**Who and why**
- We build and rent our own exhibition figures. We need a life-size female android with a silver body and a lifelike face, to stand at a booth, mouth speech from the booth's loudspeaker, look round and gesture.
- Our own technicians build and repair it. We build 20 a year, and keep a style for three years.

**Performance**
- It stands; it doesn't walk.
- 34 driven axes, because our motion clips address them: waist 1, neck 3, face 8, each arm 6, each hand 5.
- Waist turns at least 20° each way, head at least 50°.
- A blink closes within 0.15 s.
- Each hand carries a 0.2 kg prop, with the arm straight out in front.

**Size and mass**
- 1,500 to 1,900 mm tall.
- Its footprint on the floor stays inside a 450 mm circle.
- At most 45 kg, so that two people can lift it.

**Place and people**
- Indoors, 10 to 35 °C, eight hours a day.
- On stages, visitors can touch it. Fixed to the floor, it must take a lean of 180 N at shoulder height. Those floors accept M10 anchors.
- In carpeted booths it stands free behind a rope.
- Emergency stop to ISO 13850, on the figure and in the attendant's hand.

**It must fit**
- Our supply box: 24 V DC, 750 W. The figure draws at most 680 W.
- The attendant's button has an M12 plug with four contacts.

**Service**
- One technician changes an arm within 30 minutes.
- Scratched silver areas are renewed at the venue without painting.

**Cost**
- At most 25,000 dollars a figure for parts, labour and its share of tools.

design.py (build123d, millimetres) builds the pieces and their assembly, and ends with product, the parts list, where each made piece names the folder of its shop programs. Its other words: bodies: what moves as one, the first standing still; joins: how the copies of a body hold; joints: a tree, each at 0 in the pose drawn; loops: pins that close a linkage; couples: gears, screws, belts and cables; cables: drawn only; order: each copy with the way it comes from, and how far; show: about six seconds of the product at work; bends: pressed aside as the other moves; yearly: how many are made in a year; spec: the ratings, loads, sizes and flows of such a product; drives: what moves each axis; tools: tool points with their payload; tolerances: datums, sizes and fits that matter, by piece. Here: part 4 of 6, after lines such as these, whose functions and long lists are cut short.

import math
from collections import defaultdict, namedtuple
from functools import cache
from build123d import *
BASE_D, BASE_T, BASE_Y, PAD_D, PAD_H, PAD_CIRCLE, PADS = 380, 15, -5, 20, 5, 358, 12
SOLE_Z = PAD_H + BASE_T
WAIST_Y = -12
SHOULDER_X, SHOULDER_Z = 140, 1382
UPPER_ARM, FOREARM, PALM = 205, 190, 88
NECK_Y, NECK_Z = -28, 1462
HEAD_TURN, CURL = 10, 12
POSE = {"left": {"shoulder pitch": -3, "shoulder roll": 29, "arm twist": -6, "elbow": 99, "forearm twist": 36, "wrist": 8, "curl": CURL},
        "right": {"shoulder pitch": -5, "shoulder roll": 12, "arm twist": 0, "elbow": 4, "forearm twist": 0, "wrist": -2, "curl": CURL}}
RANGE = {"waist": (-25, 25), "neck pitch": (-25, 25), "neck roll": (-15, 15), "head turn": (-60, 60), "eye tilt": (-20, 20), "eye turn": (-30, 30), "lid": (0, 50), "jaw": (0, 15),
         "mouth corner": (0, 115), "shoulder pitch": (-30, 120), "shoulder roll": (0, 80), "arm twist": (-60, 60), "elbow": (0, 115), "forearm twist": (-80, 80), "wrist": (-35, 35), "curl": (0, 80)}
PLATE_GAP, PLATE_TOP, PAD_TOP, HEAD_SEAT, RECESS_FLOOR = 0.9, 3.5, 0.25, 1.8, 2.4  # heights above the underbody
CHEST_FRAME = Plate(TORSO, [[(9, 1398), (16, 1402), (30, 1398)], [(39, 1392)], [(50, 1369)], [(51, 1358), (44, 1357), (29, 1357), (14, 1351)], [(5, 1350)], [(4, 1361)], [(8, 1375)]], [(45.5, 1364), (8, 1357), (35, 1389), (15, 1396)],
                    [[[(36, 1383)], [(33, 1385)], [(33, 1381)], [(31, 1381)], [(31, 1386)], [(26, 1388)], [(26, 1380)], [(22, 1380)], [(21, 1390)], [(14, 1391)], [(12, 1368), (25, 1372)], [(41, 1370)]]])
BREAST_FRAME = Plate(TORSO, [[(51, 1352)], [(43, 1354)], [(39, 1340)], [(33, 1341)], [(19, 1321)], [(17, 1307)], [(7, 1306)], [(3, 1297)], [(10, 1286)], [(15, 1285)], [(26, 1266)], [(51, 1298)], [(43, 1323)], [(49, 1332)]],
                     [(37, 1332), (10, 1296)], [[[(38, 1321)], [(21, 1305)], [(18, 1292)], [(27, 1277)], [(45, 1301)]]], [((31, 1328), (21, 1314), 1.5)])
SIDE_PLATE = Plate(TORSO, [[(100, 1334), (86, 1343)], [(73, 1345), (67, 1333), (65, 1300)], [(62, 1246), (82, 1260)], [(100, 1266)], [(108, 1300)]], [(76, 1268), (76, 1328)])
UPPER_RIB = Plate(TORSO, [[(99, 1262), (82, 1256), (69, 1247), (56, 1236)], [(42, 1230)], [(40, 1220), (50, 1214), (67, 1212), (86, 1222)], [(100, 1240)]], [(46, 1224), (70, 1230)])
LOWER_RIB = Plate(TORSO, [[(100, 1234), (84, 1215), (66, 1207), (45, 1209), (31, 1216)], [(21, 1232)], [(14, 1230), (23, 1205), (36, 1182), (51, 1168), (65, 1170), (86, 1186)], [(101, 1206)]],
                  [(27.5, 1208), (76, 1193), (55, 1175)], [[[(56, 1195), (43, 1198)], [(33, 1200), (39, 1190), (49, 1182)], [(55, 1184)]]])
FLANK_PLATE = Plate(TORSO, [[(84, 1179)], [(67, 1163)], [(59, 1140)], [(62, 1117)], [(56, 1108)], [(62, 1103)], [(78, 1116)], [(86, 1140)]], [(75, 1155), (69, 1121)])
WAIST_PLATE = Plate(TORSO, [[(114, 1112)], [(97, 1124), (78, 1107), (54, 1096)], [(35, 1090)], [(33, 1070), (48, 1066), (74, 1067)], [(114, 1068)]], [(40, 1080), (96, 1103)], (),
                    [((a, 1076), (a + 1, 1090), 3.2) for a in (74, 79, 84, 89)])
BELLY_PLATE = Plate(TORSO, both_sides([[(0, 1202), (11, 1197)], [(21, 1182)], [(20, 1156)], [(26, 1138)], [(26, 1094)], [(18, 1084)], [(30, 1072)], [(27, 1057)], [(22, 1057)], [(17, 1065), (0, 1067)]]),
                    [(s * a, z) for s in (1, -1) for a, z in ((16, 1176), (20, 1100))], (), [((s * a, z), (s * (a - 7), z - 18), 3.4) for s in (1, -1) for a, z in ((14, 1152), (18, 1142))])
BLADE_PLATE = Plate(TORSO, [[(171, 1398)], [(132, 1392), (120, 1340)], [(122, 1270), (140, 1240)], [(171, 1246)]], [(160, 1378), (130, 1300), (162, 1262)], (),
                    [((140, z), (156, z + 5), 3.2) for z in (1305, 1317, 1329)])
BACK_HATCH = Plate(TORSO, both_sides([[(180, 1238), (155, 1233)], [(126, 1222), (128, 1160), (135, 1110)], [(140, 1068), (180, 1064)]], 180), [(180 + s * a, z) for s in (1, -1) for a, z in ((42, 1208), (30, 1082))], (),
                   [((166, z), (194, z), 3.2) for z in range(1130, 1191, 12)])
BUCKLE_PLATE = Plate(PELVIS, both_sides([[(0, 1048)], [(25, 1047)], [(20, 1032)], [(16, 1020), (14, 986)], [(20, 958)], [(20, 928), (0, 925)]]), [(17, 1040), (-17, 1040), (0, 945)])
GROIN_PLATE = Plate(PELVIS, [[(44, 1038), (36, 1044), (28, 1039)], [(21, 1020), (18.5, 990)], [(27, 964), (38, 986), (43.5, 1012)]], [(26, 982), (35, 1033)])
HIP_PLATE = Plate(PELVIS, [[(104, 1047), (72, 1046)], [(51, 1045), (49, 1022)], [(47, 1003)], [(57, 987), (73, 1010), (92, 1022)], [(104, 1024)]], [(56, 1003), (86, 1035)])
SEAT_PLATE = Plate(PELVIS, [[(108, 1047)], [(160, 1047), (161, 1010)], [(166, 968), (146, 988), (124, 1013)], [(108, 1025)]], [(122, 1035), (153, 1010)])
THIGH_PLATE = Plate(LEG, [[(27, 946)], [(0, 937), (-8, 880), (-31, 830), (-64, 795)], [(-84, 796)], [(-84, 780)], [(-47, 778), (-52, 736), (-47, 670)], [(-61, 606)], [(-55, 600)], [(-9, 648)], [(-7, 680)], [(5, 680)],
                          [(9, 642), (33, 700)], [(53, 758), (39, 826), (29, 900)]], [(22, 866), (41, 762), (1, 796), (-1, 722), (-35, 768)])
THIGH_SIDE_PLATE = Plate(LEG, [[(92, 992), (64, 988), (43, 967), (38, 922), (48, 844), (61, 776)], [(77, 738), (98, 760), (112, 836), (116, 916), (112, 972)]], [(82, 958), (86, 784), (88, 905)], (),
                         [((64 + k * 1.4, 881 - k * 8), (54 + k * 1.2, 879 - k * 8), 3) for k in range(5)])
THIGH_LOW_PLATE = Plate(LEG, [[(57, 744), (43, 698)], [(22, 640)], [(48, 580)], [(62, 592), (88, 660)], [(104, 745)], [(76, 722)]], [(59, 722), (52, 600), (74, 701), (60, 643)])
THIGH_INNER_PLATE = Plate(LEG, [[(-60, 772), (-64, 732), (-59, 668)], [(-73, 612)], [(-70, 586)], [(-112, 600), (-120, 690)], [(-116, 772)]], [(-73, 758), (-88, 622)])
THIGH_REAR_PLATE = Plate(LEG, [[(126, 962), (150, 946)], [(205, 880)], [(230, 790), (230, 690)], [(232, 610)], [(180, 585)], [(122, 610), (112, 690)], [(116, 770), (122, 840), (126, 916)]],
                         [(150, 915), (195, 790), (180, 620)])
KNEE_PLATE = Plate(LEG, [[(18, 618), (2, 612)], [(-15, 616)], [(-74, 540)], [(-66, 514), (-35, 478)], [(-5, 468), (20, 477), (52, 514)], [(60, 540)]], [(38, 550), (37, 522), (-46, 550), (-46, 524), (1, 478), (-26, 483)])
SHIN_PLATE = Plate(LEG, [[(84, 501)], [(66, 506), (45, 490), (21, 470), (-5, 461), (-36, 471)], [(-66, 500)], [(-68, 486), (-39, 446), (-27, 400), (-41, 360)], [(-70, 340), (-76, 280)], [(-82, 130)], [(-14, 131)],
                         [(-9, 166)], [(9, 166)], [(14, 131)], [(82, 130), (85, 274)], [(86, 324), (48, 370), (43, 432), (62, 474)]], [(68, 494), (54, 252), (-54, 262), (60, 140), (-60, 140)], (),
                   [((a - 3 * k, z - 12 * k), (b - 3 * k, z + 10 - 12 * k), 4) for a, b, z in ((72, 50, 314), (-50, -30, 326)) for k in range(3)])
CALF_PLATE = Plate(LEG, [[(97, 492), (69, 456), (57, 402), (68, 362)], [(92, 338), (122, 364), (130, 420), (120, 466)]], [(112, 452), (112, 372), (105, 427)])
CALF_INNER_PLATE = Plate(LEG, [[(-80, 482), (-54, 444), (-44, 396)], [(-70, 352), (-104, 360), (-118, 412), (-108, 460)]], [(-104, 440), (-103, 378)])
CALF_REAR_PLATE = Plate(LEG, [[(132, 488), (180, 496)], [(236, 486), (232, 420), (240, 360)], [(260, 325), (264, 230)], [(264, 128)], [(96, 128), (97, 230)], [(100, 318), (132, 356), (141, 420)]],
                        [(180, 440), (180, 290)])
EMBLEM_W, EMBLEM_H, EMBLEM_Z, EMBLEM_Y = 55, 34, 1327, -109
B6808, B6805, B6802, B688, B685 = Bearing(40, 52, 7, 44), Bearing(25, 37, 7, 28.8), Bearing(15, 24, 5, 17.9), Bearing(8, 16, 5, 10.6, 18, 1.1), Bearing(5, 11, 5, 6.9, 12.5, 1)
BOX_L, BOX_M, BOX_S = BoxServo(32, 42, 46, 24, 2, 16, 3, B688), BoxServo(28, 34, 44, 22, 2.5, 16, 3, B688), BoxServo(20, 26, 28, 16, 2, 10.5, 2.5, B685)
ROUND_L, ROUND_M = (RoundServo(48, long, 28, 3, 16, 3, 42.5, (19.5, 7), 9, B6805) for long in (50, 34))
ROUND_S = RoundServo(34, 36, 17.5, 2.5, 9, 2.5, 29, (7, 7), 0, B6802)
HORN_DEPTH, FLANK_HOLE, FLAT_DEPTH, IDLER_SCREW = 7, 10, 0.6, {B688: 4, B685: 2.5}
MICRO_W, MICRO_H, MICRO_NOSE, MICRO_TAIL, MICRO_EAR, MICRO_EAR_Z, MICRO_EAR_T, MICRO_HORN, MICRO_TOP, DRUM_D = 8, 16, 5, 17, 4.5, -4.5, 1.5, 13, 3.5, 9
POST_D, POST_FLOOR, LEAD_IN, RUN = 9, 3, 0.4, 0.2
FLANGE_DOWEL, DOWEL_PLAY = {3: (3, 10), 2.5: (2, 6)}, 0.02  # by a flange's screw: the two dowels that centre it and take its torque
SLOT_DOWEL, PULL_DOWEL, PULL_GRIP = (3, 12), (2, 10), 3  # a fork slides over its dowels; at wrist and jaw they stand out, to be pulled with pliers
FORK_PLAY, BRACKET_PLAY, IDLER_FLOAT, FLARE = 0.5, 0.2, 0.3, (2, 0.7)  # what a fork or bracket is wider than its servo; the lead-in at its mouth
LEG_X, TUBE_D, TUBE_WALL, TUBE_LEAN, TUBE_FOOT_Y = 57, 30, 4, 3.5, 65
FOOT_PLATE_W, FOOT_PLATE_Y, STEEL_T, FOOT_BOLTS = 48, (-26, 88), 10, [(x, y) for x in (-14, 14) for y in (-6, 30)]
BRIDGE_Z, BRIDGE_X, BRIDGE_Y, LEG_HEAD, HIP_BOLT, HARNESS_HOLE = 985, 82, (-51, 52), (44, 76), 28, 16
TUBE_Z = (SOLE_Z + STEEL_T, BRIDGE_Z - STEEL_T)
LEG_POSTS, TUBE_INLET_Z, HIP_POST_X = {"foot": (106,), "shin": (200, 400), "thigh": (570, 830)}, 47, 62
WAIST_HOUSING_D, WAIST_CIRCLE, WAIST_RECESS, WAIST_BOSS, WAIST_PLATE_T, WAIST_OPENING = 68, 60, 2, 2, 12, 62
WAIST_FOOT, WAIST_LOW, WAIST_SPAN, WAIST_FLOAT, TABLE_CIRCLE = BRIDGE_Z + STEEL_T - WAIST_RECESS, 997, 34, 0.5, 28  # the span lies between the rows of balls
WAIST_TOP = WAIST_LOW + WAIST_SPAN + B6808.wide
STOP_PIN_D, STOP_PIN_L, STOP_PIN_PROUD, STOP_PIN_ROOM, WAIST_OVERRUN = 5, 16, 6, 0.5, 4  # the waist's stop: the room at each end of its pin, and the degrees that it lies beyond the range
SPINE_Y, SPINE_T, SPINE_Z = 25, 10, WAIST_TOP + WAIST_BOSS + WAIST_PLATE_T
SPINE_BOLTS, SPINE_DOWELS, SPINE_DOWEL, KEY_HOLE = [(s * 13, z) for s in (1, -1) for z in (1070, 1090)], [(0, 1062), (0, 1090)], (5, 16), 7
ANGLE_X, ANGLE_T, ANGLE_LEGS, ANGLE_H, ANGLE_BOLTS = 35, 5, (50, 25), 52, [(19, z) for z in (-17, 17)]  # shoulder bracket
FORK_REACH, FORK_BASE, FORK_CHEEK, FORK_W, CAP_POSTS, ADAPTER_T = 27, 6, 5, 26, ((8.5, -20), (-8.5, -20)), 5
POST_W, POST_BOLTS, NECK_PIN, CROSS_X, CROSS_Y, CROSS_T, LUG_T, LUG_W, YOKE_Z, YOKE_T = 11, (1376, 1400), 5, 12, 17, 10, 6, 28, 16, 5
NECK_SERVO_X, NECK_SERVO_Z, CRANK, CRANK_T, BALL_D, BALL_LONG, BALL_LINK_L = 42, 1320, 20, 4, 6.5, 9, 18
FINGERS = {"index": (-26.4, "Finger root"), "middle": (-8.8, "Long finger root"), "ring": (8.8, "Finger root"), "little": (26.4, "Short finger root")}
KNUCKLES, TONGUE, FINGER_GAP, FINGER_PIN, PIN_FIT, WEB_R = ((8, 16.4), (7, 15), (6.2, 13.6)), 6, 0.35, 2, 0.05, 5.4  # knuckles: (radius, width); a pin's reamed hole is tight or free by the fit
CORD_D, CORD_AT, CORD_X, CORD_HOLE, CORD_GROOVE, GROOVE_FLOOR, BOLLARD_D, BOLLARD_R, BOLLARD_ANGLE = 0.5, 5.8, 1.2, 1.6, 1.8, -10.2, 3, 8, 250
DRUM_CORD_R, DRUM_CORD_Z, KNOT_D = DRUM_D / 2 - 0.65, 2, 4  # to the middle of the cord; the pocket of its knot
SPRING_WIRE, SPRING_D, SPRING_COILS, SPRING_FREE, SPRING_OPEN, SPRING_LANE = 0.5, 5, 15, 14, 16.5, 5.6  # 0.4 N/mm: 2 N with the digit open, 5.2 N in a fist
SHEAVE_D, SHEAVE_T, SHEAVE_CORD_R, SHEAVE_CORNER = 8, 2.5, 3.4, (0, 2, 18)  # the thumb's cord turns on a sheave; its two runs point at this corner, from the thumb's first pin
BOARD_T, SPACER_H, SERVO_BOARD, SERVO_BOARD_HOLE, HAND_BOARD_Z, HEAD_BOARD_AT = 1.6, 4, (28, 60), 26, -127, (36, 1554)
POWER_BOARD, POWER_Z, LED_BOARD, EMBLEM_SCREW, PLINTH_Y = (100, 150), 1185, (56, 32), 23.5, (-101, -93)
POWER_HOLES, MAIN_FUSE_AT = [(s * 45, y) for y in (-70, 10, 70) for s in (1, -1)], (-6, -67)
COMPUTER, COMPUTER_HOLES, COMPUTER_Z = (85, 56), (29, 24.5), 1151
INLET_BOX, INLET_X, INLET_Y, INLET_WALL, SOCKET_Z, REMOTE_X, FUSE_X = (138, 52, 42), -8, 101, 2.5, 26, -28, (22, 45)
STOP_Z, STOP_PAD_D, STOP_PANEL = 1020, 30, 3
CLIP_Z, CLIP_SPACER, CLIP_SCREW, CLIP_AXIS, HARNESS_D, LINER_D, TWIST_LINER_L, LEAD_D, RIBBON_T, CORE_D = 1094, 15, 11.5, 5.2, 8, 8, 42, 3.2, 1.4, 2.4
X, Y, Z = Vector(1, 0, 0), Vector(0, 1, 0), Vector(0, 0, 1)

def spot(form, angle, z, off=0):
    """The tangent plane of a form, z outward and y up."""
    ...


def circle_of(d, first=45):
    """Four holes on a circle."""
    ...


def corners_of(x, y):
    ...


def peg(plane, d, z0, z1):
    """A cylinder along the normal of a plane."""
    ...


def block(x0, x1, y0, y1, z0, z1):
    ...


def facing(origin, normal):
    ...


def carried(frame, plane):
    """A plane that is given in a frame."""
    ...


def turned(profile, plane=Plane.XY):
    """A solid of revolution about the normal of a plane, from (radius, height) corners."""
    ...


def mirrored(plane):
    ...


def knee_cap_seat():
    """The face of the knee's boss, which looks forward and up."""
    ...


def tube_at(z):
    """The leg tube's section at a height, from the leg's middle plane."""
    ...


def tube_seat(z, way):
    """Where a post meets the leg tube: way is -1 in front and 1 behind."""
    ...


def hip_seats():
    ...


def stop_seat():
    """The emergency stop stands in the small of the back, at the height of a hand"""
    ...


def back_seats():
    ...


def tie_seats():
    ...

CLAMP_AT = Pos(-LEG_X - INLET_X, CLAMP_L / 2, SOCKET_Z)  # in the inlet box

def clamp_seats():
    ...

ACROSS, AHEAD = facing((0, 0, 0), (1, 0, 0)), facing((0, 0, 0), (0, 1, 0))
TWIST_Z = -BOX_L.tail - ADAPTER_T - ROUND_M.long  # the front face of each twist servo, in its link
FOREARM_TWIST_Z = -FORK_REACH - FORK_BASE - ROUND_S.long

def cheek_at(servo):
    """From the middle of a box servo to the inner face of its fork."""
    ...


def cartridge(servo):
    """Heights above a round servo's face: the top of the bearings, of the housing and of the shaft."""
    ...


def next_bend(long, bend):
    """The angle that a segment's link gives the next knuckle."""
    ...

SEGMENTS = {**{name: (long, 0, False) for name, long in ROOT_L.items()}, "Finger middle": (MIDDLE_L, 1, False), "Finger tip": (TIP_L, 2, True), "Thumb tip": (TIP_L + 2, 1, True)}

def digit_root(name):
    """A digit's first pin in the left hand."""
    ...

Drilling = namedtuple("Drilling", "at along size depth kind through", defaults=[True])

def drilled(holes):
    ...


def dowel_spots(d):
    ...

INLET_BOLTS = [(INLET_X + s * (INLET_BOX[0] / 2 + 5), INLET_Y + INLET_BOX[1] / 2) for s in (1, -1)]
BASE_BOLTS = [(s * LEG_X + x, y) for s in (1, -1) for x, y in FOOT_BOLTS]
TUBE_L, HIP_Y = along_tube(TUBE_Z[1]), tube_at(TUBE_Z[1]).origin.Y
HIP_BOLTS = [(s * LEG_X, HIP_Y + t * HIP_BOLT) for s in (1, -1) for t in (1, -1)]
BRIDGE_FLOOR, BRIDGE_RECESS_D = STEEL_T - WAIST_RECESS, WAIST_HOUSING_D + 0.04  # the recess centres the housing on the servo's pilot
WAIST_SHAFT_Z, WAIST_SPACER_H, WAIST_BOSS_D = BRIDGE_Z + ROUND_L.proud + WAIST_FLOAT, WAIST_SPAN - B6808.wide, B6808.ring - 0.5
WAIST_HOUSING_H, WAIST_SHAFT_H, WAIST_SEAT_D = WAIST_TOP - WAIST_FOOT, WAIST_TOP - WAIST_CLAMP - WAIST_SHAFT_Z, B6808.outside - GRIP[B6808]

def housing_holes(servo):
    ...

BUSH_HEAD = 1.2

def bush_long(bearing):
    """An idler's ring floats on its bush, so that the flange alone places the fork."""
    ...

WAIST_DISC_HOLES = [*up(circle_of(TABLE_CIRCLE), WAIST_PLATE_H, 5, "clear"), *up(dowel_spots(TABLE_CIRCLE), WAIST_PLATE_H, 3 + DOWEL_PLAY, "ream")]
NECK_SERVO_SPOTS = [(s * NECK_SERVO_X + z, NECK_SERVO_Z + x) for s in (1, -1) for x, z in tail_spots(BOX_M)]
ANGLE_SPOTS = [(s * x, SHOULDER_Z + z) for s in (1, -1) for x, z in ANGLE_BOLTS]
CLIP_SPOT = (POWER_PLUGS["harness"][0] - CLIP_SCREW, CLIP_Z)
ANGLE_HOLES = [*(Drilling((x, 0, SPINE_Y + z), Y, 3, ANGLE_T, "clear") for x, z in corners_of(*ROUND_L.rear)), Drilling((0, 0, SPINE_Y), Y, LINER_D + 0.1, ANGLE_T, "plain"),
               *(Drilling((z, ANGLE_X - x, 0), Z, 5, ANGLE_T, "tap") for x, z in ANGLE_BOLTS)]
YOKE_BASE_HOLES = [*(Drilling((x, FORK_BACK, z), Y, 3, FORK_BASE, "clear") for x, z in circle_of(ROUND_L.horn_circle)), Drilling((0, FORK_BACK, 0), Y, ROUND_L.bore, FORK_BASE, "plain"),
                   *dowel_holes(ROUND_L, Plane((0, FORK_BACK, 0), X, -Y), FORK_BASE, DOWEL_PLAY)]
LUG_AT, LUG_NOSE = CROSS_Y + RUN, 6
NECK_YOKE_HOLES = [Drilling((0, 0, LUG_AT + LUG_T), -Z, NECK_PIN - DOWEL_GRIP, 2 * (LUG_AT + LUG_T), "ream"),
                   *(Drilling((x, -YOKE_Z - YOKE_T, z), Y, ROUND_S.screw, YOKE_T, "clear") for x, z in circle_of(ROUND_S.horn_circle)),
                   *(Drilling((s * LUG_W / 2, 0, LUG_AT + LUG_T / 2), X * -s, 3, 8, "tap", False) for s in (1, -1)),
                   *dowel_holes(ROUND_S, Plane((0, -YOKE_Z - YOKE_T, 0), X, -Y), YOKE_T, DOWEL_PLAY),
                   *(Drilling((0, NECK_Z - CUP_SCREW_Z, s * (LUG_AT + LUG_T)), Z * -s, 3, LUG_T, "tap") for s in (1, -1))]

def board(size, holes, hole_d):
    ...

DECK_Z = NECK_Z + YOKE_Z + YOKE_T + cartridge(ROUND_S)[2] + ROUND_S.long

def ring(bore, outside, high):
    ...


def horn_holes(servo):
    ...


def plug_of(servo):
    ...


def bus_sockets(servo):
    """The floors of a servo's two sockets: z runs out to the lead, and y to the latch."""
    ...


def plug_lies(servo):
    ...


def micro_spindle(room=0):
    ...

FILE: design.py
def micro_drum():
    """The cord passes a cross hole to a knot in the drum's face, and lies on it with a spare turn."""
    r = DRUM_D / 2
    with BuildPart() as drum:
        add([micro_spindle(), turned([(0, 0.5), (r, 0.5), (r, 1), (r - 0.9, 1.3), (r - 0.9, MICRO_TOP - 0.8), (r, MICRO_TOP - 0.5), (r, MICRO_TOP), (0, MICRO_TOP)])])
        add([peg(Plane.XY, KNOT_D, 1.4, MICRO_TOP), peg(facing((0, 0, DRUM_CORD_Z), -Y), 2 * CORD_D, 0, r)], mode=Mode.SUBTRACT)
    return drum.part


def sheave():
    r, t, bore = SHEAVE_D / 2, SHEAVE_T / 2, (FINGER_PIN + PIN_FIT) / 2
    return turned([(bore, -t), (r, -t), (r, 0.3 - t), (SHEAVE_CORD_R - CORD_D / 2, -0.2), (SHEAVE_CORD_R - CORD_D / 2, 0.2), (r, t - 0.3), (r, t), (bore, t)])


SPRING_L = round(SPRING_OPEN + CORD_AT * math.radians(CURL), 1)


def return_spring():
    r, eye = SPRING_D / 2, SPRING_D / 2 - SPRING_WIRE
    with BuildPart() as spring:
        with BuildSketch(Plane.XY.offset(eye + 1)):
            Circle(r)
            Circle(eye, mode=Mode.SUBTRACT)
        extrude(amount=SPRING_L - 2 * eye - 2)
        with Locations((0, 0, eye), (0, 0, SPRING_L - eye)):
            Torus(r - SPRING_WIRE / 2, SPRING_WIRE / 2, rotation=(0, 90, 0))
    return spring.part


BALL_LINK_HOLES = [Drilling((0, 0, -BALL_LINK_L), Z, 4, 10, "tap")]


def ball_link_eye():
    with BuildPart() as eye:
        add([peg(ACROSS, 10, -1.6, 1.6), turned([(0, -BALL_LINK_L), (3.25, -BALL_LINK_L), (3.25, -8), (1.5, -4.5), (0, -4.5)])])
        Sphere(BALL_D / 2 + 0.03, rotation=(0, 90, 0), mode=Mode.SUBTRACT)
        add(drilled(BALL_LINK_HOLES), mode=Mode.SUBTRACT)
    return eye.part


def ball_link_ball():
    with BuildPart() as ball:
        Sphere(BALL_D / 2, rotation=(90, 0, 0))
        add(peg(AHEAD, 4.2, -BALL_LONG / 2, BALL_LONG / 2))
        add(peg(AHEAD, 3.05, -BALL_LONG, BALL_LONG), mode=Mode.SUBTRACT)
        return ball.part.rotate(Axis.Z, 90)


def computer():
    """A single-board computer with its heat sink and sockets."""
    w, h = (s / 2 for s in COMPUTER)
    return board(COMPUTER, corners_of(*COMPUTER_HOLES), 2.7).fuse(block(-14, 14, -14, 14, BOARD_T, 12), block(34, w, -h + 2, h - 2, BOARD_T, 15), block(-24, 24, 1 - h, 6 - h, BOARD_T, 10))


def cable_liner():
    """Runs from the yoke through the hollow servo to the shoulder bracket."""
    return ring(LINER_D - 2, LINER_D, SHOULDER_X - FORK_REACH - ANGLE_X + ANGLE_T + 1)


def harness_bush():
    """Lines the bridge's hole; its flange bears on z = 0."""
    r = HARNESS_HOLE / 2 - 0.1
    return turned([(6, -STEEL_T), (r, -STEEL_T), (r, 0), (r + 2, 0), (r + 2, 1.5), (7, 1.5), (6, 0.5)])


def harness_clip():
    """A P-clip, drawn closed; the cable runs along y."""
    with BuildPart() as clip:
        with BuildSketch(Plane.XZ):
            Rectangle(CLIP_SCREW + 5, 2.6, align=Align.MIN)
            with Locations((0, CLIP_AXIS)):
                Circle(CLIP_AXIS)
                Circle(HARNESS_D / 2, mode=Mode.SUBTRACT)
        extrude(amount=5, both=True)
        add(peg(facing((CLIP_SCREW, 0, 0), Z), 4.4, 0, 3), mode=Mode.SUBTRACT)
    return clip.part


def rubber_foot():
    return turned([(0, -PAD_H), (0.42 * PAD_D, -PAD_H), (PAD_D / 2, 0), (0, 0)])


REMOTE_THREAD, REMOTE_FLANGE, REMOTE_FACE, REMOTE_TAIL, REMOTE_NUT, REMOTE_CUP = 16, 20, 4, 15, (19, 3), 4


def remote_socket():
    """An M12 panel socket with four contacts; its flange bears on z = 0."""
    r, spots = REMOTE_THREAD / 2, circle_of(5.5)
    with BuildPart() as socket:
        add(turned([(0, -REMOTE_TAIL), (r, -REMOTE_TAIL), (r, 0), (REMOTE_FLANGE / 2, 0), (REMOTE_FLANGE / 2, REMOTE_FACE), (6, REMOTE_FACE), (6, -5), (4.2, -5), (4.2, REMOTE_FACE - 0.5), (0, REMOTE_FACE - 0.5)]))
        add([peg(facing((x, y, -REMOTE_TAIL), -Z), 1.4, 0, REMOTE_CUP) for x, y in spots])
        add([peg(facing((x, y, 0), Z), 1.1, -5, REMOTE_FACE) for x, y in spots], mode=Mode.SUBTRACT)
    return socket.part


def panel_nut(thread, across, high):
    with BuildPart() as nut:
        with BuildSketch():
            RegularPolygon(across / 2, 6, major_radius=False)
            Circle(thread / 2, mode=Mode.SUBTRACT)
        extrude(amount=-high)
    return nut.part


FUSE_THREAD, FUSE_FLANGE, FUSE_CAP, FUSE_NECK, FUSE_TAIL, FUSE_NUT, FUSE_TAB = 15, (18, 3), (14, 14), 10, (12, 28), (18, 3), (4.8, 0.8, 5)


def fuse_holder():
    """Its flange bears on z = 0. The supply comes to the tab at its end, and leaves by the one on its side."""
    (flange, flange_t), (cap, top), (body, tail), (wide, thick, long) = FUSE_FLANGE, FUSE_CAP, FUSE_TAIL, FUSE_TAB
    with BuildPart() as holder:
        add(turned([(0, -tail), (body / 2, -tail), (body / 2, -FUSE_NECK), (FUSE_THREAD / 2, -FUSE_NECK), (FUSE_THREAD / 2, 0), (flange / 2, 0), (flange / 2, flange_t), (cap / 2, flange_t), (cap / 2, top), (0, top)]))
        add([block(-wide / 2, wide / 2, -thick / 2, thick / 2, -tail - long, -tail), Pos(0, 0, -FUSE_NECK - long) * block(-wide / 2, wide / 2, 0, FUSE_THREAD / 2 - 0.5, -long, 0)])
        add(block(-cap, cap, -0.6, 0.6, top - 2, top), mode=Mode.SUBTRACT)  # the cap's slot
    return holder.part


# The supply socket and the stop button, from their data sheets.
SUPPLY_RING = 4  # pins on the circle
SUPPLY_MID = 0  # pins in the middle, 0 or 1
SUPPLY_PC = 11  # pins' circle
SUPPLY_PIND = 2.5  # pin diameter
SUPPLY_THREAD = 20  # thread, pitch 1 mm
SUPPLY_FRONT = 13  # from the panel's back to the front end
SUPPLY_FLANGE = 24  # flange diameter
SUPPLY_FT = 2.5  # flange thickness
SUPPLY_REAR = 20  # diameter behind the flange
SUPPLY_BACK = 8.5  # from the panel's back to the insert's end
SUPPLY_CUP = 5  # length of the solder cups
SUPPLY_L = 26.5  # length overall
SUPPLY_INSIDE = 17  # bore for the plug
SUPPLY_NUT = 23  # nut across flats
SUPPLY_NUTT = 2  # nut thickness


def make_supply_shell():
    with BuildPart() as shell:
        with BuildSketch(Plane.XY.offset(-SUPPLY_BACK)):
            Circle(SUPPLY_REAR / 2)
        extrude(amount=SUPPLY_BACK)
        with BuildSketch(Plane.XY.offset(-SUPPLY_FT)):
            Circle(SUPPLY_FLANGE / 2)
        extrude(amount=SUPPLY_FT)
        with BuildSketch():
            Circle(SUPPLY_THREAD / 2)
        extrude(amount=SUPPLY_FRONT)
        chamfer(shell.faces().sort_by(Axis.Z)[-1].edges(), 0.4)
        Cylinder(SUPPLY_INSIDE / 2, 3 * SUPPLY_L, mode=Mode.SUBTRACT)
        with Locations((0, SUPPLY_INSIDE / 2, 0)):  # the slot for the plug's key
            Box(2.2, 1.2, SUPPLY_FRONT + 1, align=(Align.CENTER, Align.CENTER, Align.MIN), mode=Mode.SUBTRACT)
    return shell.part


def make_supply_insert():
    with BuildPart() as insert:
        with Locations((0, 0, -SUPPLY_BACK)):
            Cylinder(SUPPLY_INSIDE / 2 - 0.03, SUPPLY_BACK + 1, align=(Align.CENTER, Align.CENTER, Align.MIN))
        with PolarLocations(SUPPLY_PC / 2, SUPPLY_RING, start_angle=90 + 180 / SUPPLY_RING):
            Cylinder(SUPPLY_PIND / 2 + 0.03, 3 * SUPPLY_L, mode=Mode.SUBTRACT)
        if SUPPLY_MID:
            Cylinder(SUPPLY_PIND / 2 + 0.03, 3 * SUPPLY_L, mode=Mode.SUBTRACT)
    return insert.part


def make_supply_pins():
    with BuildPart() as pins:
        with BuildSketch(Plane.XY.offset(-SUPPLY_BACK - SUPPLY_CUP)) as ends:
            with PolarLocations(SUPPLY_PC / 2, SUPPLY_RING, start_angle=90 + 180 / SUPPLY_RING):
                Circle(SUPPLY_PIND / 2)
            if SUPPLY_MID:
                Circle(SUPPLY_PIND / 2)
        extrude(amount=SUPPLY_L - 2)
        chamfer(pins.faces().group_by(Axis.Z)[-1].edges(), 0.2 * SUPPLY_PIND)
        with BuildSketch(Plane.XY.offset(-SUPPLY_BACK - SUPPLY_CUP)):  # hollow ends for the solder
            with PolarLocations(SUPPLY_PC / 2, SUPPLY_RING, start_angle=90 + 180 / SUPPLY_RING):
                Circle(0.32 * SUPPLY_PIND)
            if SUPPLY_MID:
                Circle(0.32 * SUPPLY_PIND)
        extrude(amount=SUPPLY_CUP - 0.5, mode=Mode.SUBTRACT)
    return pins.part


def make_supply_nut():
    with BuildPart() as nut:
        with BuildSketch(Plane.XY.offset(2)):
            RegularPolygon(SUPPLY_NUT / 2, 6, major_radius=False)
            Circle(SUPPLY_THREAD / 2 + 0.04, mode=Mode.SUBTRACT)
        extrude(amount=SUPPLY_NUTT)
    return nut.part


EMERGENCY_STOP_D = 16  # threaded body in the hole
EMERGENCY_STOP_COLLAR = 20  # collar diameter
EMERGENCY_STOP_COLLAR_H = 5  # collar height
EMERGENCY_STOP_HEAD = 30  # mushroom head diameter
EMERGENCY_STOP_HEAD_H = 14  # head height
EMERGENCY_STOP_RISE = 27  # head's top above the panel, without a key
EMERGENCY_STOP_TRAVEL = 4  # travel to the latch
EMERGENCY_STOP_KEY_D = 0  # lock barrel in the head, 0 for twist release
EMERGENCY_STOP_PANEL = 2  # panel thickness that it is drawn for
EMERGENCY_STOP_MAX_PANEL = 3.5  # thickest panel
EMERGENCY_STOP_NUT = 20  # fixing ring diameter
EMERGENCY_STOP_NUT_H = 4  # fixing ring height
EMERGENCY_STOP_DEEP = 28  # depth behind the panel's front, without solder tabs
EMERGENCY_STOP_BLOCK_W = 8.8  # width of one contact block
EMERGENCY_STOP_BLOCK_L = 17.8  # length of the contact blocks
EMERGENCY_STOP_BLOCKS = 2  # contact blocks side by side
EMERGENCY_STOP_SCREW = 0  # head of a terminal screw, turned from behind (0: solder tabs)
EMERGENCY_STOP_TERM_W = 2.8  # solder tab's width (0: screw terminals)
EMERGENCY_STOP_TERM_T = 0.5  # solder tab's thickness
EMERGENCY_STOP_TERM_L = 6  # solder tab's length


def make_emergency_stop_body():
    with BuildPart() as body:
        Cylinder(EMERGENCY_STOP_COLLAR / 2, EMERGENCY_STOP_COLLAR_H, align=(Align.CENTER, Align.CENTER, Align.MIN))
        fillet(body.edges().group_by(Axis.Z)[-1], 1.2)
        Cylinder(EMERGENCY_STOP_D / 2, EMERGENCY_STOP_MAX_PANEL + EMERGENCY_STOP_NUT_H + 2, rotation=(180, 0, 0), align=(Align.CENTER, Align.CENTER, Align.MIN))
        with Locations((0, 0, EMERGENCY_STOP_COLLAR_H)):
            Cylinder(0.41 * EMERGENCY_STOP_D + 0.15, 2 * EMERGENCY_STOP_TRAVEL + 2, mode=Mode.SUBTRACT)  # the head's stem slides here
    return body.part


def make_emergency_stop_head():
    with BuildPart() as head:
        with Locations((0, 0, EMERGENCY_STOP_RISE - EMERGENCY_STOP_HEAD_H / 2)):
            Cylinder(EMERGENCY_STOP_HEAD / 2, EMERGENCY_STOP_HEAD_H)
        fillet(head.edges().group_by(Axis.Z)[-1], 0.5 * EMERGENCY_STOP_HEAD_H)
        fillet(head.edges().group_by(Axis.Z)[0], 1.5)
        with Locations((0, 0, EMERGENCY_STOP_COLLAR_H - 0.8)):
            Cylinder(0.41 * EMERGENCY_STOP_D, EMERGENCY_STOP_RISE - EMERGENCY_STOP_COLLAR_H - 2, align=(Align.CENTER, Align.CENTER, Align.MIN))
        if EMERGENCY_STOP_KEY_D:
            with Locations((0, 0, EMERGENCY_STOP_RISE - 1)):
                Cylinder(EMERGENCY_STOP_KEY_D / 2, 5, align=(Align.CENTER, Align.CENTER, Align.MIN))
            with Locations((0, 0, EMERGENCY_STOP_RISE + 4)):
                Box(2, 0.55 * EMERGENCY_STOP_KEY_D, 6, mode=Mode.SUBTRACT)  # keyway
        else:
            with BuildSketch(Plane.XY.offset(EMERGENCY_STOP_RISE)):  # arrows that show the way to turn
                for a in (0, 120, 240):
                    SlotArc(CenterArc((0, 0), 0.19 * EMERGENCY_STOP_HEAD, a, 60), 0.035 * EMERGENCY_STOP_HEAD)
                    with Locations(Location((0.19 * EMERGENCY_STOP_HEAD * math.cos(math.radians(a)), 0.19 * EMERGENCY_STOP_HEAD * math.sin(math.radians(a)), 0), (0, 0, a + 30))):
                        RegularPolygon(0.07 * EMERGENCY_STOP_HEAD, 3)
            extrude(amount=-0.7, mode=Mode.SUBTRACT)
    return head.part


def make_emergency_stop_nut():
    with BuildPart() as nut:
        with Locations((0, 0, -EMERGENCY_STOP_PANEL - EMERGENCY_STOP_NUT_H / 2)):
            Cylinder(EMERGENCY_STOP_NUT / 2, EMERGENCY_STOP_NUT_H)
            with PolarLocations(EMERGENCY_STOP_NUT / 2, 12):
                Cylinder(0.05 * EMERGENCY_STOP_NUT, EMERGENCY_STOP_NUT_H, mode=Mode.SUBTRACT)
            Cylinder(EMERGENCY_STOP_D / 2, EMERGENCY_STOP_NUT_H, mode=Mode.SUBTRACT)
    return nut.part


def make_emergency_stop_contacts():
    top = -EMERGENCY_STOP_MAX_PANEL - EMERGENCY_STOP_NUT_H - 2
    with BuildPart() as contacts:
        with Locations((0, 0, top - 3)):
            Box(EMERGENCY_STOP_COLLAR, EMERGENCY_STOP_COLLAR, 6)  # coupling on the body's end
        fillet(contacts.edges().filter_by(Axis.Z), 2)
        with Locations((0, 0, (top - 6 - EMERGENCY_STOP_DEEP) / 2)):
            with GridLocations(EMERGENCY_STOP_BLOCK_W, 0, EMERGENCY_STOP_BLOCKS, 1):
                Box(EMERGENCY_STOP_BLOCK_W - 0.3, EMERGENCY_STOP_BLOCK_L, EMERGENCY_STOP_DEEP + top - 6)
        if EMERGENCY_STOP_SCREW:
            with GridLocations(EMERGENCY_STOP_BLOCK_W, EMERGENCY_STOP_BLOCK_L, EMERGENCY_STOP_BLOCKS, 2):
                with Locations((0, 0, 8 - EMERGENCY_STOP_DEEP)):
                    Box(4.5, 12, 4.5, mode=Mode.SUBTRACT)  # the wire goes in at the block's end
            with GridLocations(EMERGENCY_STOP_BLOCK_W, EMERGENCY_STOP_BLOCK_L - 10, EMERGENCY_STOP_BLOCKS, 2):
                with Locations((0, 0, -EMERGENCY_STOP_DEEP)):
                    Cylinder(EMERGENCY_STOP_SCREW / 2 + 0.5, 6, mode=Mode.SUBTRACT)
                with Locations((0, 0, 2.2 - EMERGENCY_STOP_DEEP)):
                    Cylinder(EMERGENCY_STOP_SCREW / 2, 2.4)  # terminal screw, sunk
                with Locations((0, 0, 1 - EMERGENCY_STOP_DEEP)):
                    Box(EMERGENCY_STOP_SCREW, 1, 1.6, mode=Mode.SUBTRACT)
        else:
            with Locations((0, 0, -EMERGENCY_STOP_DEEP - EMERGENCY_STOP_TERM_L / 2)):
                with GridLocations(EMERGENCY_STOP_BLOCK_W, EMERGENCY_STOP_BLOCK_L - 1.6 * EMERGENCY_STOP_TERM_W, EMERGENCY_STOP_BLOCKS, 2):
                    Box(EMERGENCY_STOP_TERM_W, EMERGENCY_STOP_TERM_T, EMERGENCY_STOP_TERM_L)
    return contacts.part


# ================================================================ putting it together
PLACES, BODIES = defaultdict(list), defaultdict(list, legs=[])
GROUPS, JOINS, JOINTS, LOOPS, COUPLES, DRIVES, CABLES, TOOLS, BENDS = ([] for _ in range(9))
GLOVED = ("Glove", "Cuff", "Hand", *SEGMENTS)  # what the glove is pressed aside by
SIDES, HERE, FLIP = {"left": 1, "right": -1}, Location(), Rot(X=180)
SCREWS = {"Cap": "ISO4762", "Button": "ISO7380", "Countersunk": "ISO10642", "Tapping": "TAPPING"}
# At the joint: rated and peak torque in N m, speed in degrees a second. The peak is the servo's stall torque, and a third of it is rated.
RATING = {"waist": (5, 15, 30), "shoulder pitch": (5, 15, 60), "shoulder roll": (3.5, 10.5, 60), "arm twist": (2.3, 7, 90), "elbow": (1.5, 4.5, 90), "forearm twist": (1, 3, 120), "wrist": (0.5, 1.5, 120),
          "neck pitch": (3, 9, 90), "neck roll": (2.7, 8.3, 90), "head turn": (1, 3, 120), "jaw": (0.5, 1.5, 150), "eye tilt": (0.1, 0.3, 200), "eye turn": (0.1, 0.3, 200), "lid": (0.07, 0.2, 400),
          "mouth corner": (0.1, 0.3, 150), "curl": (0.15, 0.45, 120)}
SERVO_NAME = {ROUND_L: "Large round servo", ROUND_M: "Medium round servo", ROUND_S: "Small round servo", BOX_L: "Large box servo", BOX_M: "Medium box servo", BOX_S: "Small box servo"}
BEARING_NAME = {B6808: "Bearing 6808", B6805: "Bearing 6805", B6802: "Bearing 6802", B688: "Bearing F688", B685: "Bearing F685"}


class Bench:
    """Places copies on one side of the figure and notes the steps in which they go together. Places are given for the left side; {} in a name is the side."""

    def __init__(self, name="", side="left", frame=HERE, steps=None):
        self.name, self.side, self.frame, self.steps = name.format(side), side, frame, [] if steps is None else steps

    def aside(self, name):
        return Bench(name, self.side, self.frame)

    def both(self):
        """The same bench, for each side."""
        return [Bench("", side, self.frame, self.steps) for side in SIDES]

    def world(self, place):
        plane = Plane(place) if isinstance(place, Location) else place
        return carried(self.frame, plane if self.side == "left" else mirrored(plane))

    def at(self, frame, spot=(0, 0, 0)):
        return list(self.world(frame * Pos(*spot)).origin)

    def way(self, frame, direction):
        return list(self.world(carried(frame, facing((0, 0, 0), direction))).z_dir)

    def copy(self, piece, body, place):
        piece = piece.format(self.side)
        PLACES[piece].append(self.world(place).location)
        BODIES[body.format(self.side)].append(f"{piece}-{len(PLACES[piece])}")
        return BODIES[body.format(self.side)][-1]

    def step(self, copies, frame, direction=Z, travel=80):
        self.steps.append({"put": list(copies), "from": self.way(frame, direction), "travel": travel} if self.steps else {"put": list(copies)})
        return copies

    def fit(self, piece, body, place, direction=Z, travel=80):
        return self.step([self.copy(piece, body, place)], place, direction, travel)[0]

    def take(self, group, frame, direction=Z, travel=120):
        GROUPS.append({"group": group.name, "steps": group.steps})
        self.step(["@" + group.name], frame, direction, travel)

    def lead_in(self, group, *moves):
        """Takes a group that comes in by several moves, which are given from its place outward."""
        GROUPS.append({"group": group.name, "steps": group.steps})
        self.steps.append({"put": ["@" + group.name], "path": [[c * move.length for c in self.way(HERE, move)] for move in moves]})

    def screws(self, kind, size, body, frame, seats):
        for seat in seats:
            self.fit(f"{kind} screw {size}", body, frame * seat.location, Z, float(size.split("x")[1]) + 40)

    def dowels(self, size, body, host, place, circle, proud=0):
        """Two dowels that are pressed into the face at z = 0, until they stand proud of it by so much."""
        for x, y in dowel_spots(circle):
            JOINS.append([self.fit("Dowel {}x{}".format(*size), body, place * Pos(x, y, proud - size[1]), Z, 20), host, "press"])

    def bearing(self, bearing, seat, outer_body, inner_body, place, direction=Z):
        rings = self.copy(BEARING_NAME[bearing] + " outer ring", outer_body, place), self.copy(BEARING_NAME[bearing] + " inner ring", inner_body, place)
        JOINS.append([rings[0], seat, "glue" if bearing == B685 else "press"])  # the wrist's idler is bonded into the printed hand
        self.step(rings, place, direction, 40)

    def servo(self, servo, case_body, case_place, output_body, output_place, direction=Z):
        return self.step((self.copy(SERVO_NAME[servo], case_body, case_place), self.copy(SERVO_NAME[servo] + " flange", output_body, output_place)), case_place, direction)

    def plug(self, servo, parts, body, place, *sockets):
        """Plugs leads into a servo's sockets."""
        for seat in (place * bus_sockets(servo)[k].location for k in sockets):
            plug = self.copy("Small bus plug" if servo == BOX_S else "Bus plug", body, seat)
            moves = [Z * (plug_of(servo).sunk + RUN), Y * 20] if plug_lies(servo) else [Z * 20]
            self.steps.append({"put": [plug], "path": [[c * move.length for c in self.way(seat, move)] for move in moves]})
            JOINS.append([plug, parts[0], "snap"])

    def hinge(self, name, on, moves, frame, axis, limits=None, posed=0, **words):
        axis = [SIDES[self.side] * c for c in self.way(frame, axis)]
        limits = {"range": [end - posed for end in limits]} if limits else {}
        JOINTS.append({"name": name.format(self.side), "type": "hinge", "on": on.format(self.side), "moves": moves.format(self.side), "at": self.at(frame), "axis": axis, **limits, **words})

    def drive(self, joint, kind, by, **words):
        rated, peak, speed = RATING[kind]
        DRIVES.append({"joint": joint.format(self.side), "by": list(by), "rated": rated, "peak": peak, "speed": speed, **words})

    def axis(self, name, on, moves, frame, axis, by, **words):
        """A driven hinge; its range counts from the pose."""
        kind = name.replace("{} ", "")
        self.hinge(name, on, moves, frame, axis, RANGE[kind], HEAD_TURN if kind == "head turn" else POSE[self.side].get(kind, 0))
        self.drive(name, kind, by, **words)

    def cable(self, d, *runs, finish="black rubber"):
        """Each run is a body, its frame, and the points in that frame with their directions."""
        through = [[body.format(self.side), self.at(frame, spot), self.way(frame, direction)] for body, frame, *points in runs for spot, direction in points]
        CABLES.append({"d": d, "finish": finish, "through": through})


def heads(holes, far=False):
    """The seats of screws that pass through drillings, from their mouths or from their far ends."""
    return [facing(Vector(h.at) + h.along * h.depth, h.along) if far else facing(h.at, -h.along) for h in holes]


def on_face(spots, z, direction=Z):
    return [facing((x, y, z), direction) for x, y in spots]


def floors(seats):
    return [seat.offset(POST_FLOOR) for seat in seats]


def fit_plates(bench, body, plates):
    for name, plate in plates.items():
        angles, heights = zip(*(p for run in plate.outline for p in run))
        bench.fit(name, body, HERE, spot(plate.form, (min(angles) + max(angles)) / 2, (min(heights) + max(heights)) / 2).z_dir)
        bench.screws("Tapping", "2.2x6.5", body, HERE, [spot(plate.form, *p, HEAD_SEAT) for p in plate.screws])


def fit_cartridge(bench, name, servo, case_body, case_place, output_body, output_place):
    """The bearings and the shaft in front of a round servo."""
    size = "Small" if servo == ROUND_S else "Large"
    group = bench.aside(name)
    housing = group.fit(size + " housing", case_body, case_place)
    for k in (1, 0):
        group.bearing(servo.bearing, housing, case_body, output_body, case_place * Pos(0, 0, servo.proud + k * servo.bearing.wide), -Z)
    bench.take(group, case_place)
    bench.screws("Button", "M2.5x20" if servo == ROUND_S else "M3x25", case_body, case_place, heads(housing_holes(servo)))
    group, pin = bench.aside(name.replace("bearings", "shaft")), FLANGE_DOWEL[servo.screw]
    shaft = group.fit(size + " shaft", output_body, output_place * Pos(0, 0, servo.proud))
    for end in (Pos(0, 0, servo.proud) * FLIP, Pos(0, 0, cartridge(servo)[2])):
        group.dowels(pin, output_body, shaft, output_place * end, servo.horn_circle, pin[1] / 2)
    bench.take(group, output_place)


def fit_idler(bench, servo, fork, fork_body, case_body, place):
    """The bearing opposite a box servo's flange."""
    seat = place * Pos(0, 0, -cheek_at(servo)) * FLIP
    bench.bearing(servo.idler, fork, fork_body, case_body, seat * Pos(0, 0, FORK_PLAY))
    bench.fit(("Small" if servo == BOX_S else "Large") + " idler bush", case_body, seat)
    bench.screws("Countersunk", f"M{IDLER_SCREW[servo.idler]}x12", case_body, seat, [Plane.XY.offset(bush_long(servo.idler) + BUSH_HEAD)])


def screw_flange(bench, servo, body, place, thick, screw):
    bench.screws("Button", screw, body, place, on_face(circle_of(servo.horn_circle), cheek_at(servo) + thick))


def fit_flange(bench, servo, cheek, body, place, thick, screw):
    """A crank or a printed cheek is dowelled and screwed to a box servo's flange. A crank comes off with its dowels; those of a cheek are pulled first."""
    size, proud = (PULL_DOWEL, PULL_GRIP) if servo == BOX_S else (FLANGE_DOWEL[servo.screw], 0)
    bench.dowels(size, body, cheek, place * Pos(0, 0, cheek_at(servo) + thick), servo.horn_circle, proud)
    screw_flange(bench, servo, body, place, thick, screw)


def fork_servo(bench, servo, case_body, case_place, fork_body, fork_place, direction=Z):
    """A box servo with two dowels bonded in its flange, in line with its fork's slot: with screws and idler out, it slides from the fork."""
    flange = fork_place * Rot(Z=90)
    parts = bench.servo(servo, case_body, case_place, fork_body, flange, direction)
    for hole in horn_holes(servo)[4:]:
        JOINS.append([bench.fit("Dowel {}x{}".format(*SLOT_DOWEL), fork_body, flange * Pos(hole.at + hole.along * hole.depth), Z, 20), parts[1], "glue"])
    return parts


def fit_board(bench, piece, body, place, holes, size, screw, direction=Z):
    """A board on spacers."""
    for x, y in holes:
        bench.fit(f"Spacer {size}", body, place * Pos(x, y, -SPACER_H), direction, 40)
    bench.fit(piece, body, place, direction)
    bench.screws("Cap", f"{size}x{screw}", body, place, on_face(holes, BOARD_T))

def build_leg(side):
    leg, s = Bench("{} leg", side), SIDES[side]
    foot = leg.fit("Foot plate", "legs", Pos(LEG_X, 0, SOLE_Z))
    tube = leg.fit("Leg tube", "legs", tube_at(TUBE_Z[0]).location)
    gusset = leg.fit("Foot gusset", "legs", Location(Plane((LEG_X - s * STEEL_T / 2, 0, TUBE_Z[0]), Y * s, X * s)), X * -s)
    JOINS.extend([[tube, foot, "weld"], [gusset, foot, "weld"], [gusset, tube, "weld"], [leg.fit("Leg head", "legs", Pos(LEG_X, HIP_Y, TUBE_Z[1])), tube, "weld"]])
    if side == "right":
        JOINS.append([leg.fit("Inlet bush", "legs", tube_seat(TUBE_INLET_Z, 1).location, Z, 30), tube, "glue"])
    for part, halves in {"foot": ("Instep", "Heel"), "shin": ("Shin front {}", "Shin back {}"), "thigh": ("Thigh front {}", "Thigh back {}")}.items():
        for name, way in zip(halves, (-1, 1)):
            leg.fit(name, "legs", Pos(2 * LEG_X * (part == "foot" and side == "right"), 0, 0), Y * way, 130)
            leg.screws("Button", "M3x8", "legs", HERE, floors(tube_seat(z, way) for z in LEG_POSTS[part]))
    fit_plates(leg, "legs", {"Calf rear plate {}": CALF_REAR_PLATE, "Calf plate {}": CALF_PLATE, "Calf inner plate {}": CALF_INNER_PLATE, "Shin plate {}": SHIN_PLATE,
                             "Thigh inner plate {}": THIGH_INNER_PLATE, "Thigh low plate {}": THIGH_LOW_PLATE, "Knee plate {}": KNEE_PLATE})
    leg.fit("Knee cap", "legs", knee_cap_seat().location)
    leg.screws("Tapping", "2.2x6.5", "legs", knee_cap_seat().location, [Plane.XY.offset(HEAD_SEAT)])
    return leg


INLET = Pos(INLET_X, INLET_Y, SOLE_Z)


def inlet_seat(x):
    """A place on the inlet box's rear wall, z outward and y down."""
    return Location(Plane((x, INLET_Y + INLET_BOX[1], SOLE_Z + SOCKET_Z), X, Y))


def build_stand(main):
    floor = Pos(0, 0, PAD_H)
    base = main.fit("Base plate", "legs", floor)
    JOINS.extend([main.fit("Rubber foot", "legs", Pos(0, BASE_Y) * Rot(Z=a) * Pos(PAD_CIRCLE / 2, 0, PAD_H), -Z), base, "glue"] for a in range(15, 360, 360 // PADS))
    for side in SIDES:
        main.take(build_leg(side), HERE, X * SIDES[side], 200)
    main.screws("Countersunk", "M8x25", "legs", floor, on_face(BASE_BOLTS, 0, -Z))
    inlet = Bench("inlet")
    wall, remote, *fuses = (inlet_seat(x) for x in (-LEG_X, REMOTE_X, *FUSE_X))
    inlet.fit("Inlet box", "legs", INLET)
    flange = wall * Pos(0, 0, -INLET_WALL)
    socket = [inlet.copy(part, "legs", flange) for part in ("Supply socket", "Socket insert", "Socket pins")]
    inlet.steps.append({"put": socket, "path": [[0, -14, 0], [0, 0, -40]]})
    JOINS.append([socket[1], socket[0], "crimp"])  # as it is sold
    inlet.fit("Socket nut", "legs", flange * Pos(0, 0, INLET_WALL - 2))  # it is drawn for a panel of 2
    inlet.fit("Remote stop socket", "legs", remote)
    inlet.steps.append({"put": [inlet.copy("Remote stop nut", "legs", remote * Pos(0, 0, -INLET_WALL))], "path": [[0, -18, 0], [0, 0, -40]]})
    for seat in fuses:
        inlet.fit("Fuse holder", "legs", seat)
        inlet.steps.append({"put": [inlet.copy("Fuse holder nut", "legs", seat * Pos(0, 0, -INLET_WALL))], "path": [[0, -34, 0], [0, 0, -40]]})
    inlet.fit("Cord clamp", "legs", INLET * CLAMP_AT, -Z, 40)
    inlet.screws("Tapping", "2.9x16", "legs", INLET * CLAMP_AT, clamp_seats())
    main.take(inlet, HERE, Y)
    main.screws("Button", "M4x10", "legs", HERE, on_face(INLET_BOLTS, SOLE_Z + POST_FLOOR))


def build_waist(main):
    bridge, column, spindle = Bench("bridge"), Bench("waist bearings"), Bench("waist shaft")
    top, waist, foot = Pos(0, 0, BRIDGE_Z), Pos(0, WAIST_Y, BRIDGE_Z), Pos(0, WAIST_Y, WAIST_SHAFT_Z)
    plate = bridge.fit("Pelvis bridge", "legs", top)
    JOINS.append([bridge.fit("Harness bush", "legs", top * Pos(-LEG_X, HIP_Y, STEEL_T), Z, 20), plate, "glue"])
    servo = bridge.servo(ROUND_L, "legs", waist, "torso", waist, -Z)
    bridge.plug(ROUND_L, servo, "legs", waist, 0)
    bridge.screws("Countersunk", "M3x16", "legs", waist, on_face(circle_of(ROUND_L.flange_circle, 0), BRIDGE_FLOOR))
    shaft = spindle.fit("Waist shaft", "torso", foot)
    for end, circle in ((FLIP, ROUND_L.horn_circle), (Pos(0, 0, WAIST_SHAFT_H), TABLE_CIRCLE)):
        spindle.dowels(FLANGE_DOWEL[3], "torso", shaft, foot * end, circle, 5)
    housing = column.fit("Waist housing", "legs", Pos(0, WAIST_Y, WAIST_FOOT))
    column.bearing(B6808, housing, "legs", "torso", Pos(0, WAIST_Y, WAIST_LOW), -Z)
    column.take(spindle, HERE, -Z)
    column.fit("Waist spacer", "torso", Pos(0, WAIST_Y, WAIST_LOW + B6808.wide))
    column.bearing(B6808, housing, "legs", "torso", Pos(0, WAIST_Y, WAIST_LOW + WAIST_SPAN))
    stop = Pos(0, WAIST_Y + WAIST_CIRCLE / 2, WAIST_TOP + STOP_PIN_PROUD - STOP_PIN_L)
    JOINS.append([column.fit("Waist stop pin", "legs", stop, Z, 20), housing, "glue"])  # with retaining compound: a press fit would bulge the bearing's seat
    bridge.take(column, HERE)
    bridge.screws("Cap", "M4x20", "legs", waist, on_face(circle_of(WAIST_CIRCLE), 0, -Z))
    main.take(bridge, HERE)
    main.screws("Cap", "M8x20", "legs", top, on_face(HIP_BOLTS, STEEL_T))
    main.axis("waist", "legs", "torso", waist, Z, servo)


SPINE = Location(Plane((0, SPINE_Y + SPINE_T, 0), X, -Y))
PITCH_SERVO = Location(Plane((ANGLE_X + ROUND_L.long, 0, SHOULDER_Z), -Z, X))
NECK_SERVO = Location(Plane((NECK_SERVO_X, SPINE_Y - BOX_M.tail, NECK_SERVO_Z), Z, -X))
NECK_PIVOT = Pos(0, NECK_Y, NECK_Z)
LOW_BALL = Vector(NECK_SERVO_X - cheek_at(BOX_M) - CRANK_T - BALL_LONG / 2, SPINE_Y - BOX_M.tail - CRANK, NECK_SERVO_Z)
HIGH_BALL = Vector((LUG_W + BALL_LONG) / 2, NECK_Y - LUG_AT - LUG_T / 2, NECK_Z)
NECK_ROD_L = 125


def build_shoulder_drive(side):
    unit, pitch = Bench("{} shoulder drive", side), arm_frames(side)["shoulder"]
    bracket = Location(Plane((ANGLE_X, SPINE_Y, SHOULDER_Z), Z, -Y))
    turned_with = pitch * Pos(-SHOULDER_X, 0, -SHOULDER_Z) * PITCH_SERVO
    angle = unit.fit("Shoulder bracket", "torso", bracket)
    servo = unit.servo(ROUND_L, "torso", PITCH_SERVO, "{} shoulder", turned_with)
    unit.plug(ROUND_L, servo, "torso", PITCH_SERVO, 0)
    unit.screws("Cap", "M3x10", "torso", bracket, heads(ANGLE_HOLES[:4], True))
    fit_cartridge(unit, "{} pitch bearings", ROUND_L, "torso", PITCH_SERVO, "{} shoulder", turned_with)
    yoke = unit.fit("Shoulder yoke", "{} shoulder", pitch * YOKE, Y)
    unit.screws("Cap", "M3x30", "{} shoulder", pitch * YOKE, heads(YOKE_BASE_HOLES[:4], True))
    JOINS.append([unit.fit("Cable liner", "torso", facing((SHOULDER_X - FORK_REACH, 0, SHOULDER_Z), -X).location, Z, 100), angle, "glue"])
    unit.axis("{} shoulder pitch", "torso", "{} shoulder", pitch, -X, servo)
    return unit, yoke


def build_neck_drive(side):
    """A servo, its crank, and the push rod with a ball link at each end."""
    unit, rod = Bench("{} neck drive", side), Bench("{} neck rod", side)
    along = (HIGH_BALL - LOW_BALL).normalized()
    across = (X - along * along.X).normalized()
    low, high = Location(Plane(LOW_BALL, across, -along)), Location(Plane(HIGH_BALL, across, along))
    rod.fit("Push rod", "{} neck rod", Location(Plane((LOW_BALL + HIGH_BALL + along * NECK_ROD_L) / 2, across, along)))
    for eye, body in ((low, "{} neck crank"), (high, "neck")):
        rod.step((rod.copy("Ball link", "{} neck rod", eye), rod.copy("Link ball", body, Pos(eye.position))), eye, Z, 30)
    servo = unit.servo(BOX_M, "torso", NECK_SERVO, "{} neck crank", NECK_SERVO)
    unit.plug(BOX_M, servo, "torso", NECK_SERVO, 0, 1)
    crank = NECK_SERVO * Pos(0, 0, cheek_at(BOX_M))
    fit_flange(unit, BOX_M, unit.fit("Neck crank", "{} neck crank", crank), "{} neck crank", NECK_SERVO, CRANK_T, "M3x10")
    unit.take(rod, HERE, -X, 40)
    unit.screws("Cap", "M3x12", "{} neck crank", HERE, [facing(LOW_BALL, -X).offset(BALL_LONG / 2)])
    unit.hinge("{} neck crank", "torso", "{} neck crank", NECK_SERVO, Z)
    JOINTS.append({"name": f"{side} neck rod", "type": "ball", "on": f"{side} neck crank", "moves": f"{side} neck rod", "at": unit.at(low), "axis": unit.way(low, Z),
                   "range": {"tilt": [-20, 20], "lean": [-45, 45], "turn": [-20, 20]}})
    LOOPS.append({"between": [f"{side} neck rod", "neck"], "type": "ball", "at": unit.at(high), "axis": unit.way(high, Z)})
    return unit, servo


def build_spine(main):
    group, turntable = Bench("turntable"), Pos(0, WAIST_Y, WAIST_TOP)
    table = group.fit("Turntable", "torso", turntable)
    JOINS.extend([group.fit("Dowel {}x{}".format(*SPINE_DOWEL), "torso", SPINE * Pos(x, z, SPINE_T - SPINE_DOWEL[1] / 2), -Z, 20), table, "press"] for x, z in SPINE_DOWELS)
    main.take(group, HERE)
    main.screws("Cap", "M5x25", "torso", turntable, heads(WAIST_DISC_HOLES[:4], True))
    main.fit("Spine", "torso", SPINE, -Z)
    main.screws("Cap", "M6x25", "torso", SPINE, on_face(SPINE_BOLTS, 0, -Z))
    fit_board(main, "Power board", "torso", SPINE * Pos(0, POWER_Z, SPINE_T + SPACER_H), POWER_HOLES, "M3", 10)
    fit_board(main, "Computer", "torso", SPINE * Pos(0, COMPUTER_Z, -SPACER_H) * Rot(Y=180), corners_of(*COMPUTER_HOLES), "M2.5", 10)
    clip = SPINE * Pos(*CLIP_SPOT, SPINE_T)
    main.fit("Spacer M4", "torso", clip, Z, 40)
    main.fit("Harness clip", "torso", clip * Pos(CLIP_SCREW, 0, CLIP_SPACER) * Rot(Z=180), Z, 40)
    main.screws("Button", "M4x25", "torso", clip, [Plane.XY.offset(CLIP_SPACER + 2.6)])
    post = main.fit("Neck post", "torso", Location(Plane((-POST_W / 2, 0, 0), Y, X)), -X)
    main.screws("Cap", "M5x20", "torso", SPINE, on_face([(0, z) for z in POST_BOLTS], 0, -Z))
    main.fit("Neck cross", "neck cross", NECK_PIVOT)
    JOINS.append([main.fit("Dowel 5x24", "torso", NECK_PIVOT * Rot(Y=90) * Pos(0, 0, -CROSS_X)), post, "press"])
    yokes = {}
    for side in SIDES:
        unit, yokes[side] = build_shoulder_drive(side)
        main.take(unit, HERE, -Y)
    main.screws("Cap", "M5x16", "torso", SPINE, on_face(ANGLE_SPOTS, 0, -Z))
    return yokes


HEAD, HEAD_SERVO = Pos(0, NECK_Y) * Rot(Z=HEAD_TURN), Pos(0, 0, DECK_Z - ROUND_S.long) * FLIP


def build_neck(main):
    unit, fork = Bench("head drive"), NECK_PIVOT * Location(Plane((0, 0, 0), -X, -Y))
    servo = unit.servo(ROUND_S, "head", HEAD * HEAD_SERVO, "neck", Pos(0, NECK_Y) * HEAD_SERVO)
    unit.plug(ROUND_S, servo, "head", HEAD * HEAD_SERVO, 0, 1)
    fit_cartridge(unit, "head bearings", ROUND_S, "head", HEAD * HEAD_SERVO, "neck", Pos(0, NECK_Y) * HEAD_SERVO)
    yoke = unit.fit("Neck yoke", "neck", fork, Y)
    unit.screws("Cap", "M2.5x25", "neck", fork, heads(NECK_YOKE_HOLES[1:5], True))
    main.take(unit, HERE)
    JOINS.extend([main.fit("Dowel 5x10", "neck", fork * Rot(Y=a) * Pos(0, 0, LUG_AT + LUG_T - 10)), yoke, "press"] for a in (0, 180))
    servos = {}
    for side in SIDES:
        drive, servos[side] = build_neck_drive(side)
        main.take(drive, HERE, -Y)
    main.screws("Cap", "M3x16", "torso", SPINE, on_face(NECK_SERVO_SPOTS, 0, -Z))
    for seat in (facing(HIGH_BALL, X), mirrored(facing(HIGH_BALL, X))):
        main.screws("Cap", "M3x16", "neck", HERE, [seat.offset(BALL_LONG / 2)])
    main.axis("neck pitch", "torso", "neck cross", NECK_PIVOT, X, servos["left"], **{"with": "neck roll"})
    main.axis("neck roll", "neck cross", "neck", NECK_PIVOT, Y, servos["right"], **{"with": "neck pitch"})
    main.axis("head turn", "neck", "head", HEAD * HEAD_SERVO, -Z, servo)


def build_covers(main):
    back, pad = Bench("hips back"), stop_seat().location
    back.fit("Hips back", "legs", HERE)
    button = back.step((back.copy("Stop button", "legs", pad), back.copy("Stop button head", "stop button", pad)), pad)
    back.fit("Stop button nut", "legs", pad * Pos(0, 0, EMERGENCY_STOP_PANEL - STOP_PANEL), -Z, 40)
    back.fit("Stop button contacts", "legs", pad, -Z, 40)
    JOINTS.append({"name": "stop button", "type": "slide", "on": "legs", "moves": "stop button", "at": back.at(pad), "axis": back.way(pad, -Z), "range": [0, EMERGENCY_STOP_TRAVEL], "holds_by": list(button)})
    main.take(back, HERE, Y, 150)
    main.fit("Hips front", "legs", HERE, -Y, 150)
    main.screws("Button", "M3x8", "legs", HERE, floors(hip_seats()))
    main.fit("Torso back", "torso", HERE, Y, 150)
    main.screws("Button", "M3x8", "torso", HERE, floors(back_seats()))
    front, emblem = Bench("chest"), Location(Plane((0, PLINTH_Y[0], EMBLEM_Z), X, -Y))
    lamps = emblem * Pos(0, 0, PLINTH_Y[0] - PLINTH_Y[1] - BOARD_T)
    front.fit("Torso front", "torso", HERE)
    front.fit("Emblem", "torso", emblem)
    front.fit("Lamp board", "torso", lamps, -Z)
    front.screws("Tapping", "2.2x16", "torso", lamps, on_face([(s * EMBLEM_SCREW, 0) for s in (1, -1)], 0, -Z))
    main.take(front, HERE, -Y, 150)
    main.screws("Tapping", "2.9x13", "torso", HERE, floors(tie_seats()))
    fit_plates(main, "legs", {"Buckle plate": BUCKLE_PLATE})
    fit_plates(main, "torso", {"Belly plate": BELLY_PLATE, "Back hatch": BACK_HATCH})
    for flank in main.both():
        fit_plates(flank, "legs", {"Groin plate {}": GROIN_PLATE, "Hip plate {}": HIP_PLATE, "Seat plate {}": SEAT_PLATE, "Thigh rear plate {}": THIGH_REAR_PLATE,
                                   "Thigh plate {}": THIGH_PLATE, "Thigh side plate {}": THIGH_SIDE_PLATE})
        fit_plates(flank, "torso", {"Chest frame {}": CHEST_FRAME, "Breast frame {}": BREAST_FRAME, "Side plate {}": SIDE_PLATE, "Upper rib {}": UPPER_RIB, "Lower rib {}": LOWER_RIB,
                                    "Flank plate {}": FLANK_PLATE, "Waist plate {}": WAIST_PLATE, "Blade plate {}": BLADE_PLATE})


# A box servo and its fork, in the frame of their joint.
YOKE, ROLL_SERVO, ELBOW_SERVO, WRIST_SERVO = (Location(Plane((0, 0, 0), x, z)) for x, z in ((-Z, -Y), (-X, -Y), (Y, X), (-X, Y)))
TWIST_SERVO, FOREARM_SERVO = (Pos(0, 0, z) * FLIP for z in (TWIST_Z, FOREARM_TWIST_Z))
ALONG_EYES = Rot(Y=90)  # the place of a pin on the eyes' axis


@cache
def arm_frames(side):
    pose = POSE[side]
    shoulder = Pos(SHOULDER_X, 0, SHOULDER_Z) * Rot(X=-pose["shoulder pitch"])
    deltoid = shoulder * Rot(Y=-pose["shoulder roll"])
    biceps = deltoid * Rot(Z=pose["arm twist"])
    forearm = biceps * Pos(0, 0, -UPPER_ARM) * Rot(X=-pose["elbow"])
    cuff = forearm * Rot(Z=pose["forearm twist"])
    return {"shoulder": shoulder, "deltoid": deltoid, "biceps": biceps, "forearm": forearm, "cuff": cuff, "hand": cuff * Pos(0, 0, -FOREARM) * Rot(Y=pose["wrist"])}


def digit_chain(side, name):
    """A digit's segments: piece, body, frame."""
    frame, bend, chain = arm_frames(side)["hand"] * digit_root(name), CURL, []
    for k, piece in enumerate(("Finger root", "Thumb tip") if name == "thumb" else (FINGERS[name][1], "Finger middle", "Finger tip")):
        frame *= Rot(X=bend)
        chain.append((piece, f"{side} {name} {k + 1}", frame))
        long = SEGMENTS[piece][0]
        frame, bend = frame * Pos(0, 0, -long), next_bend(long, bend)
    return chain
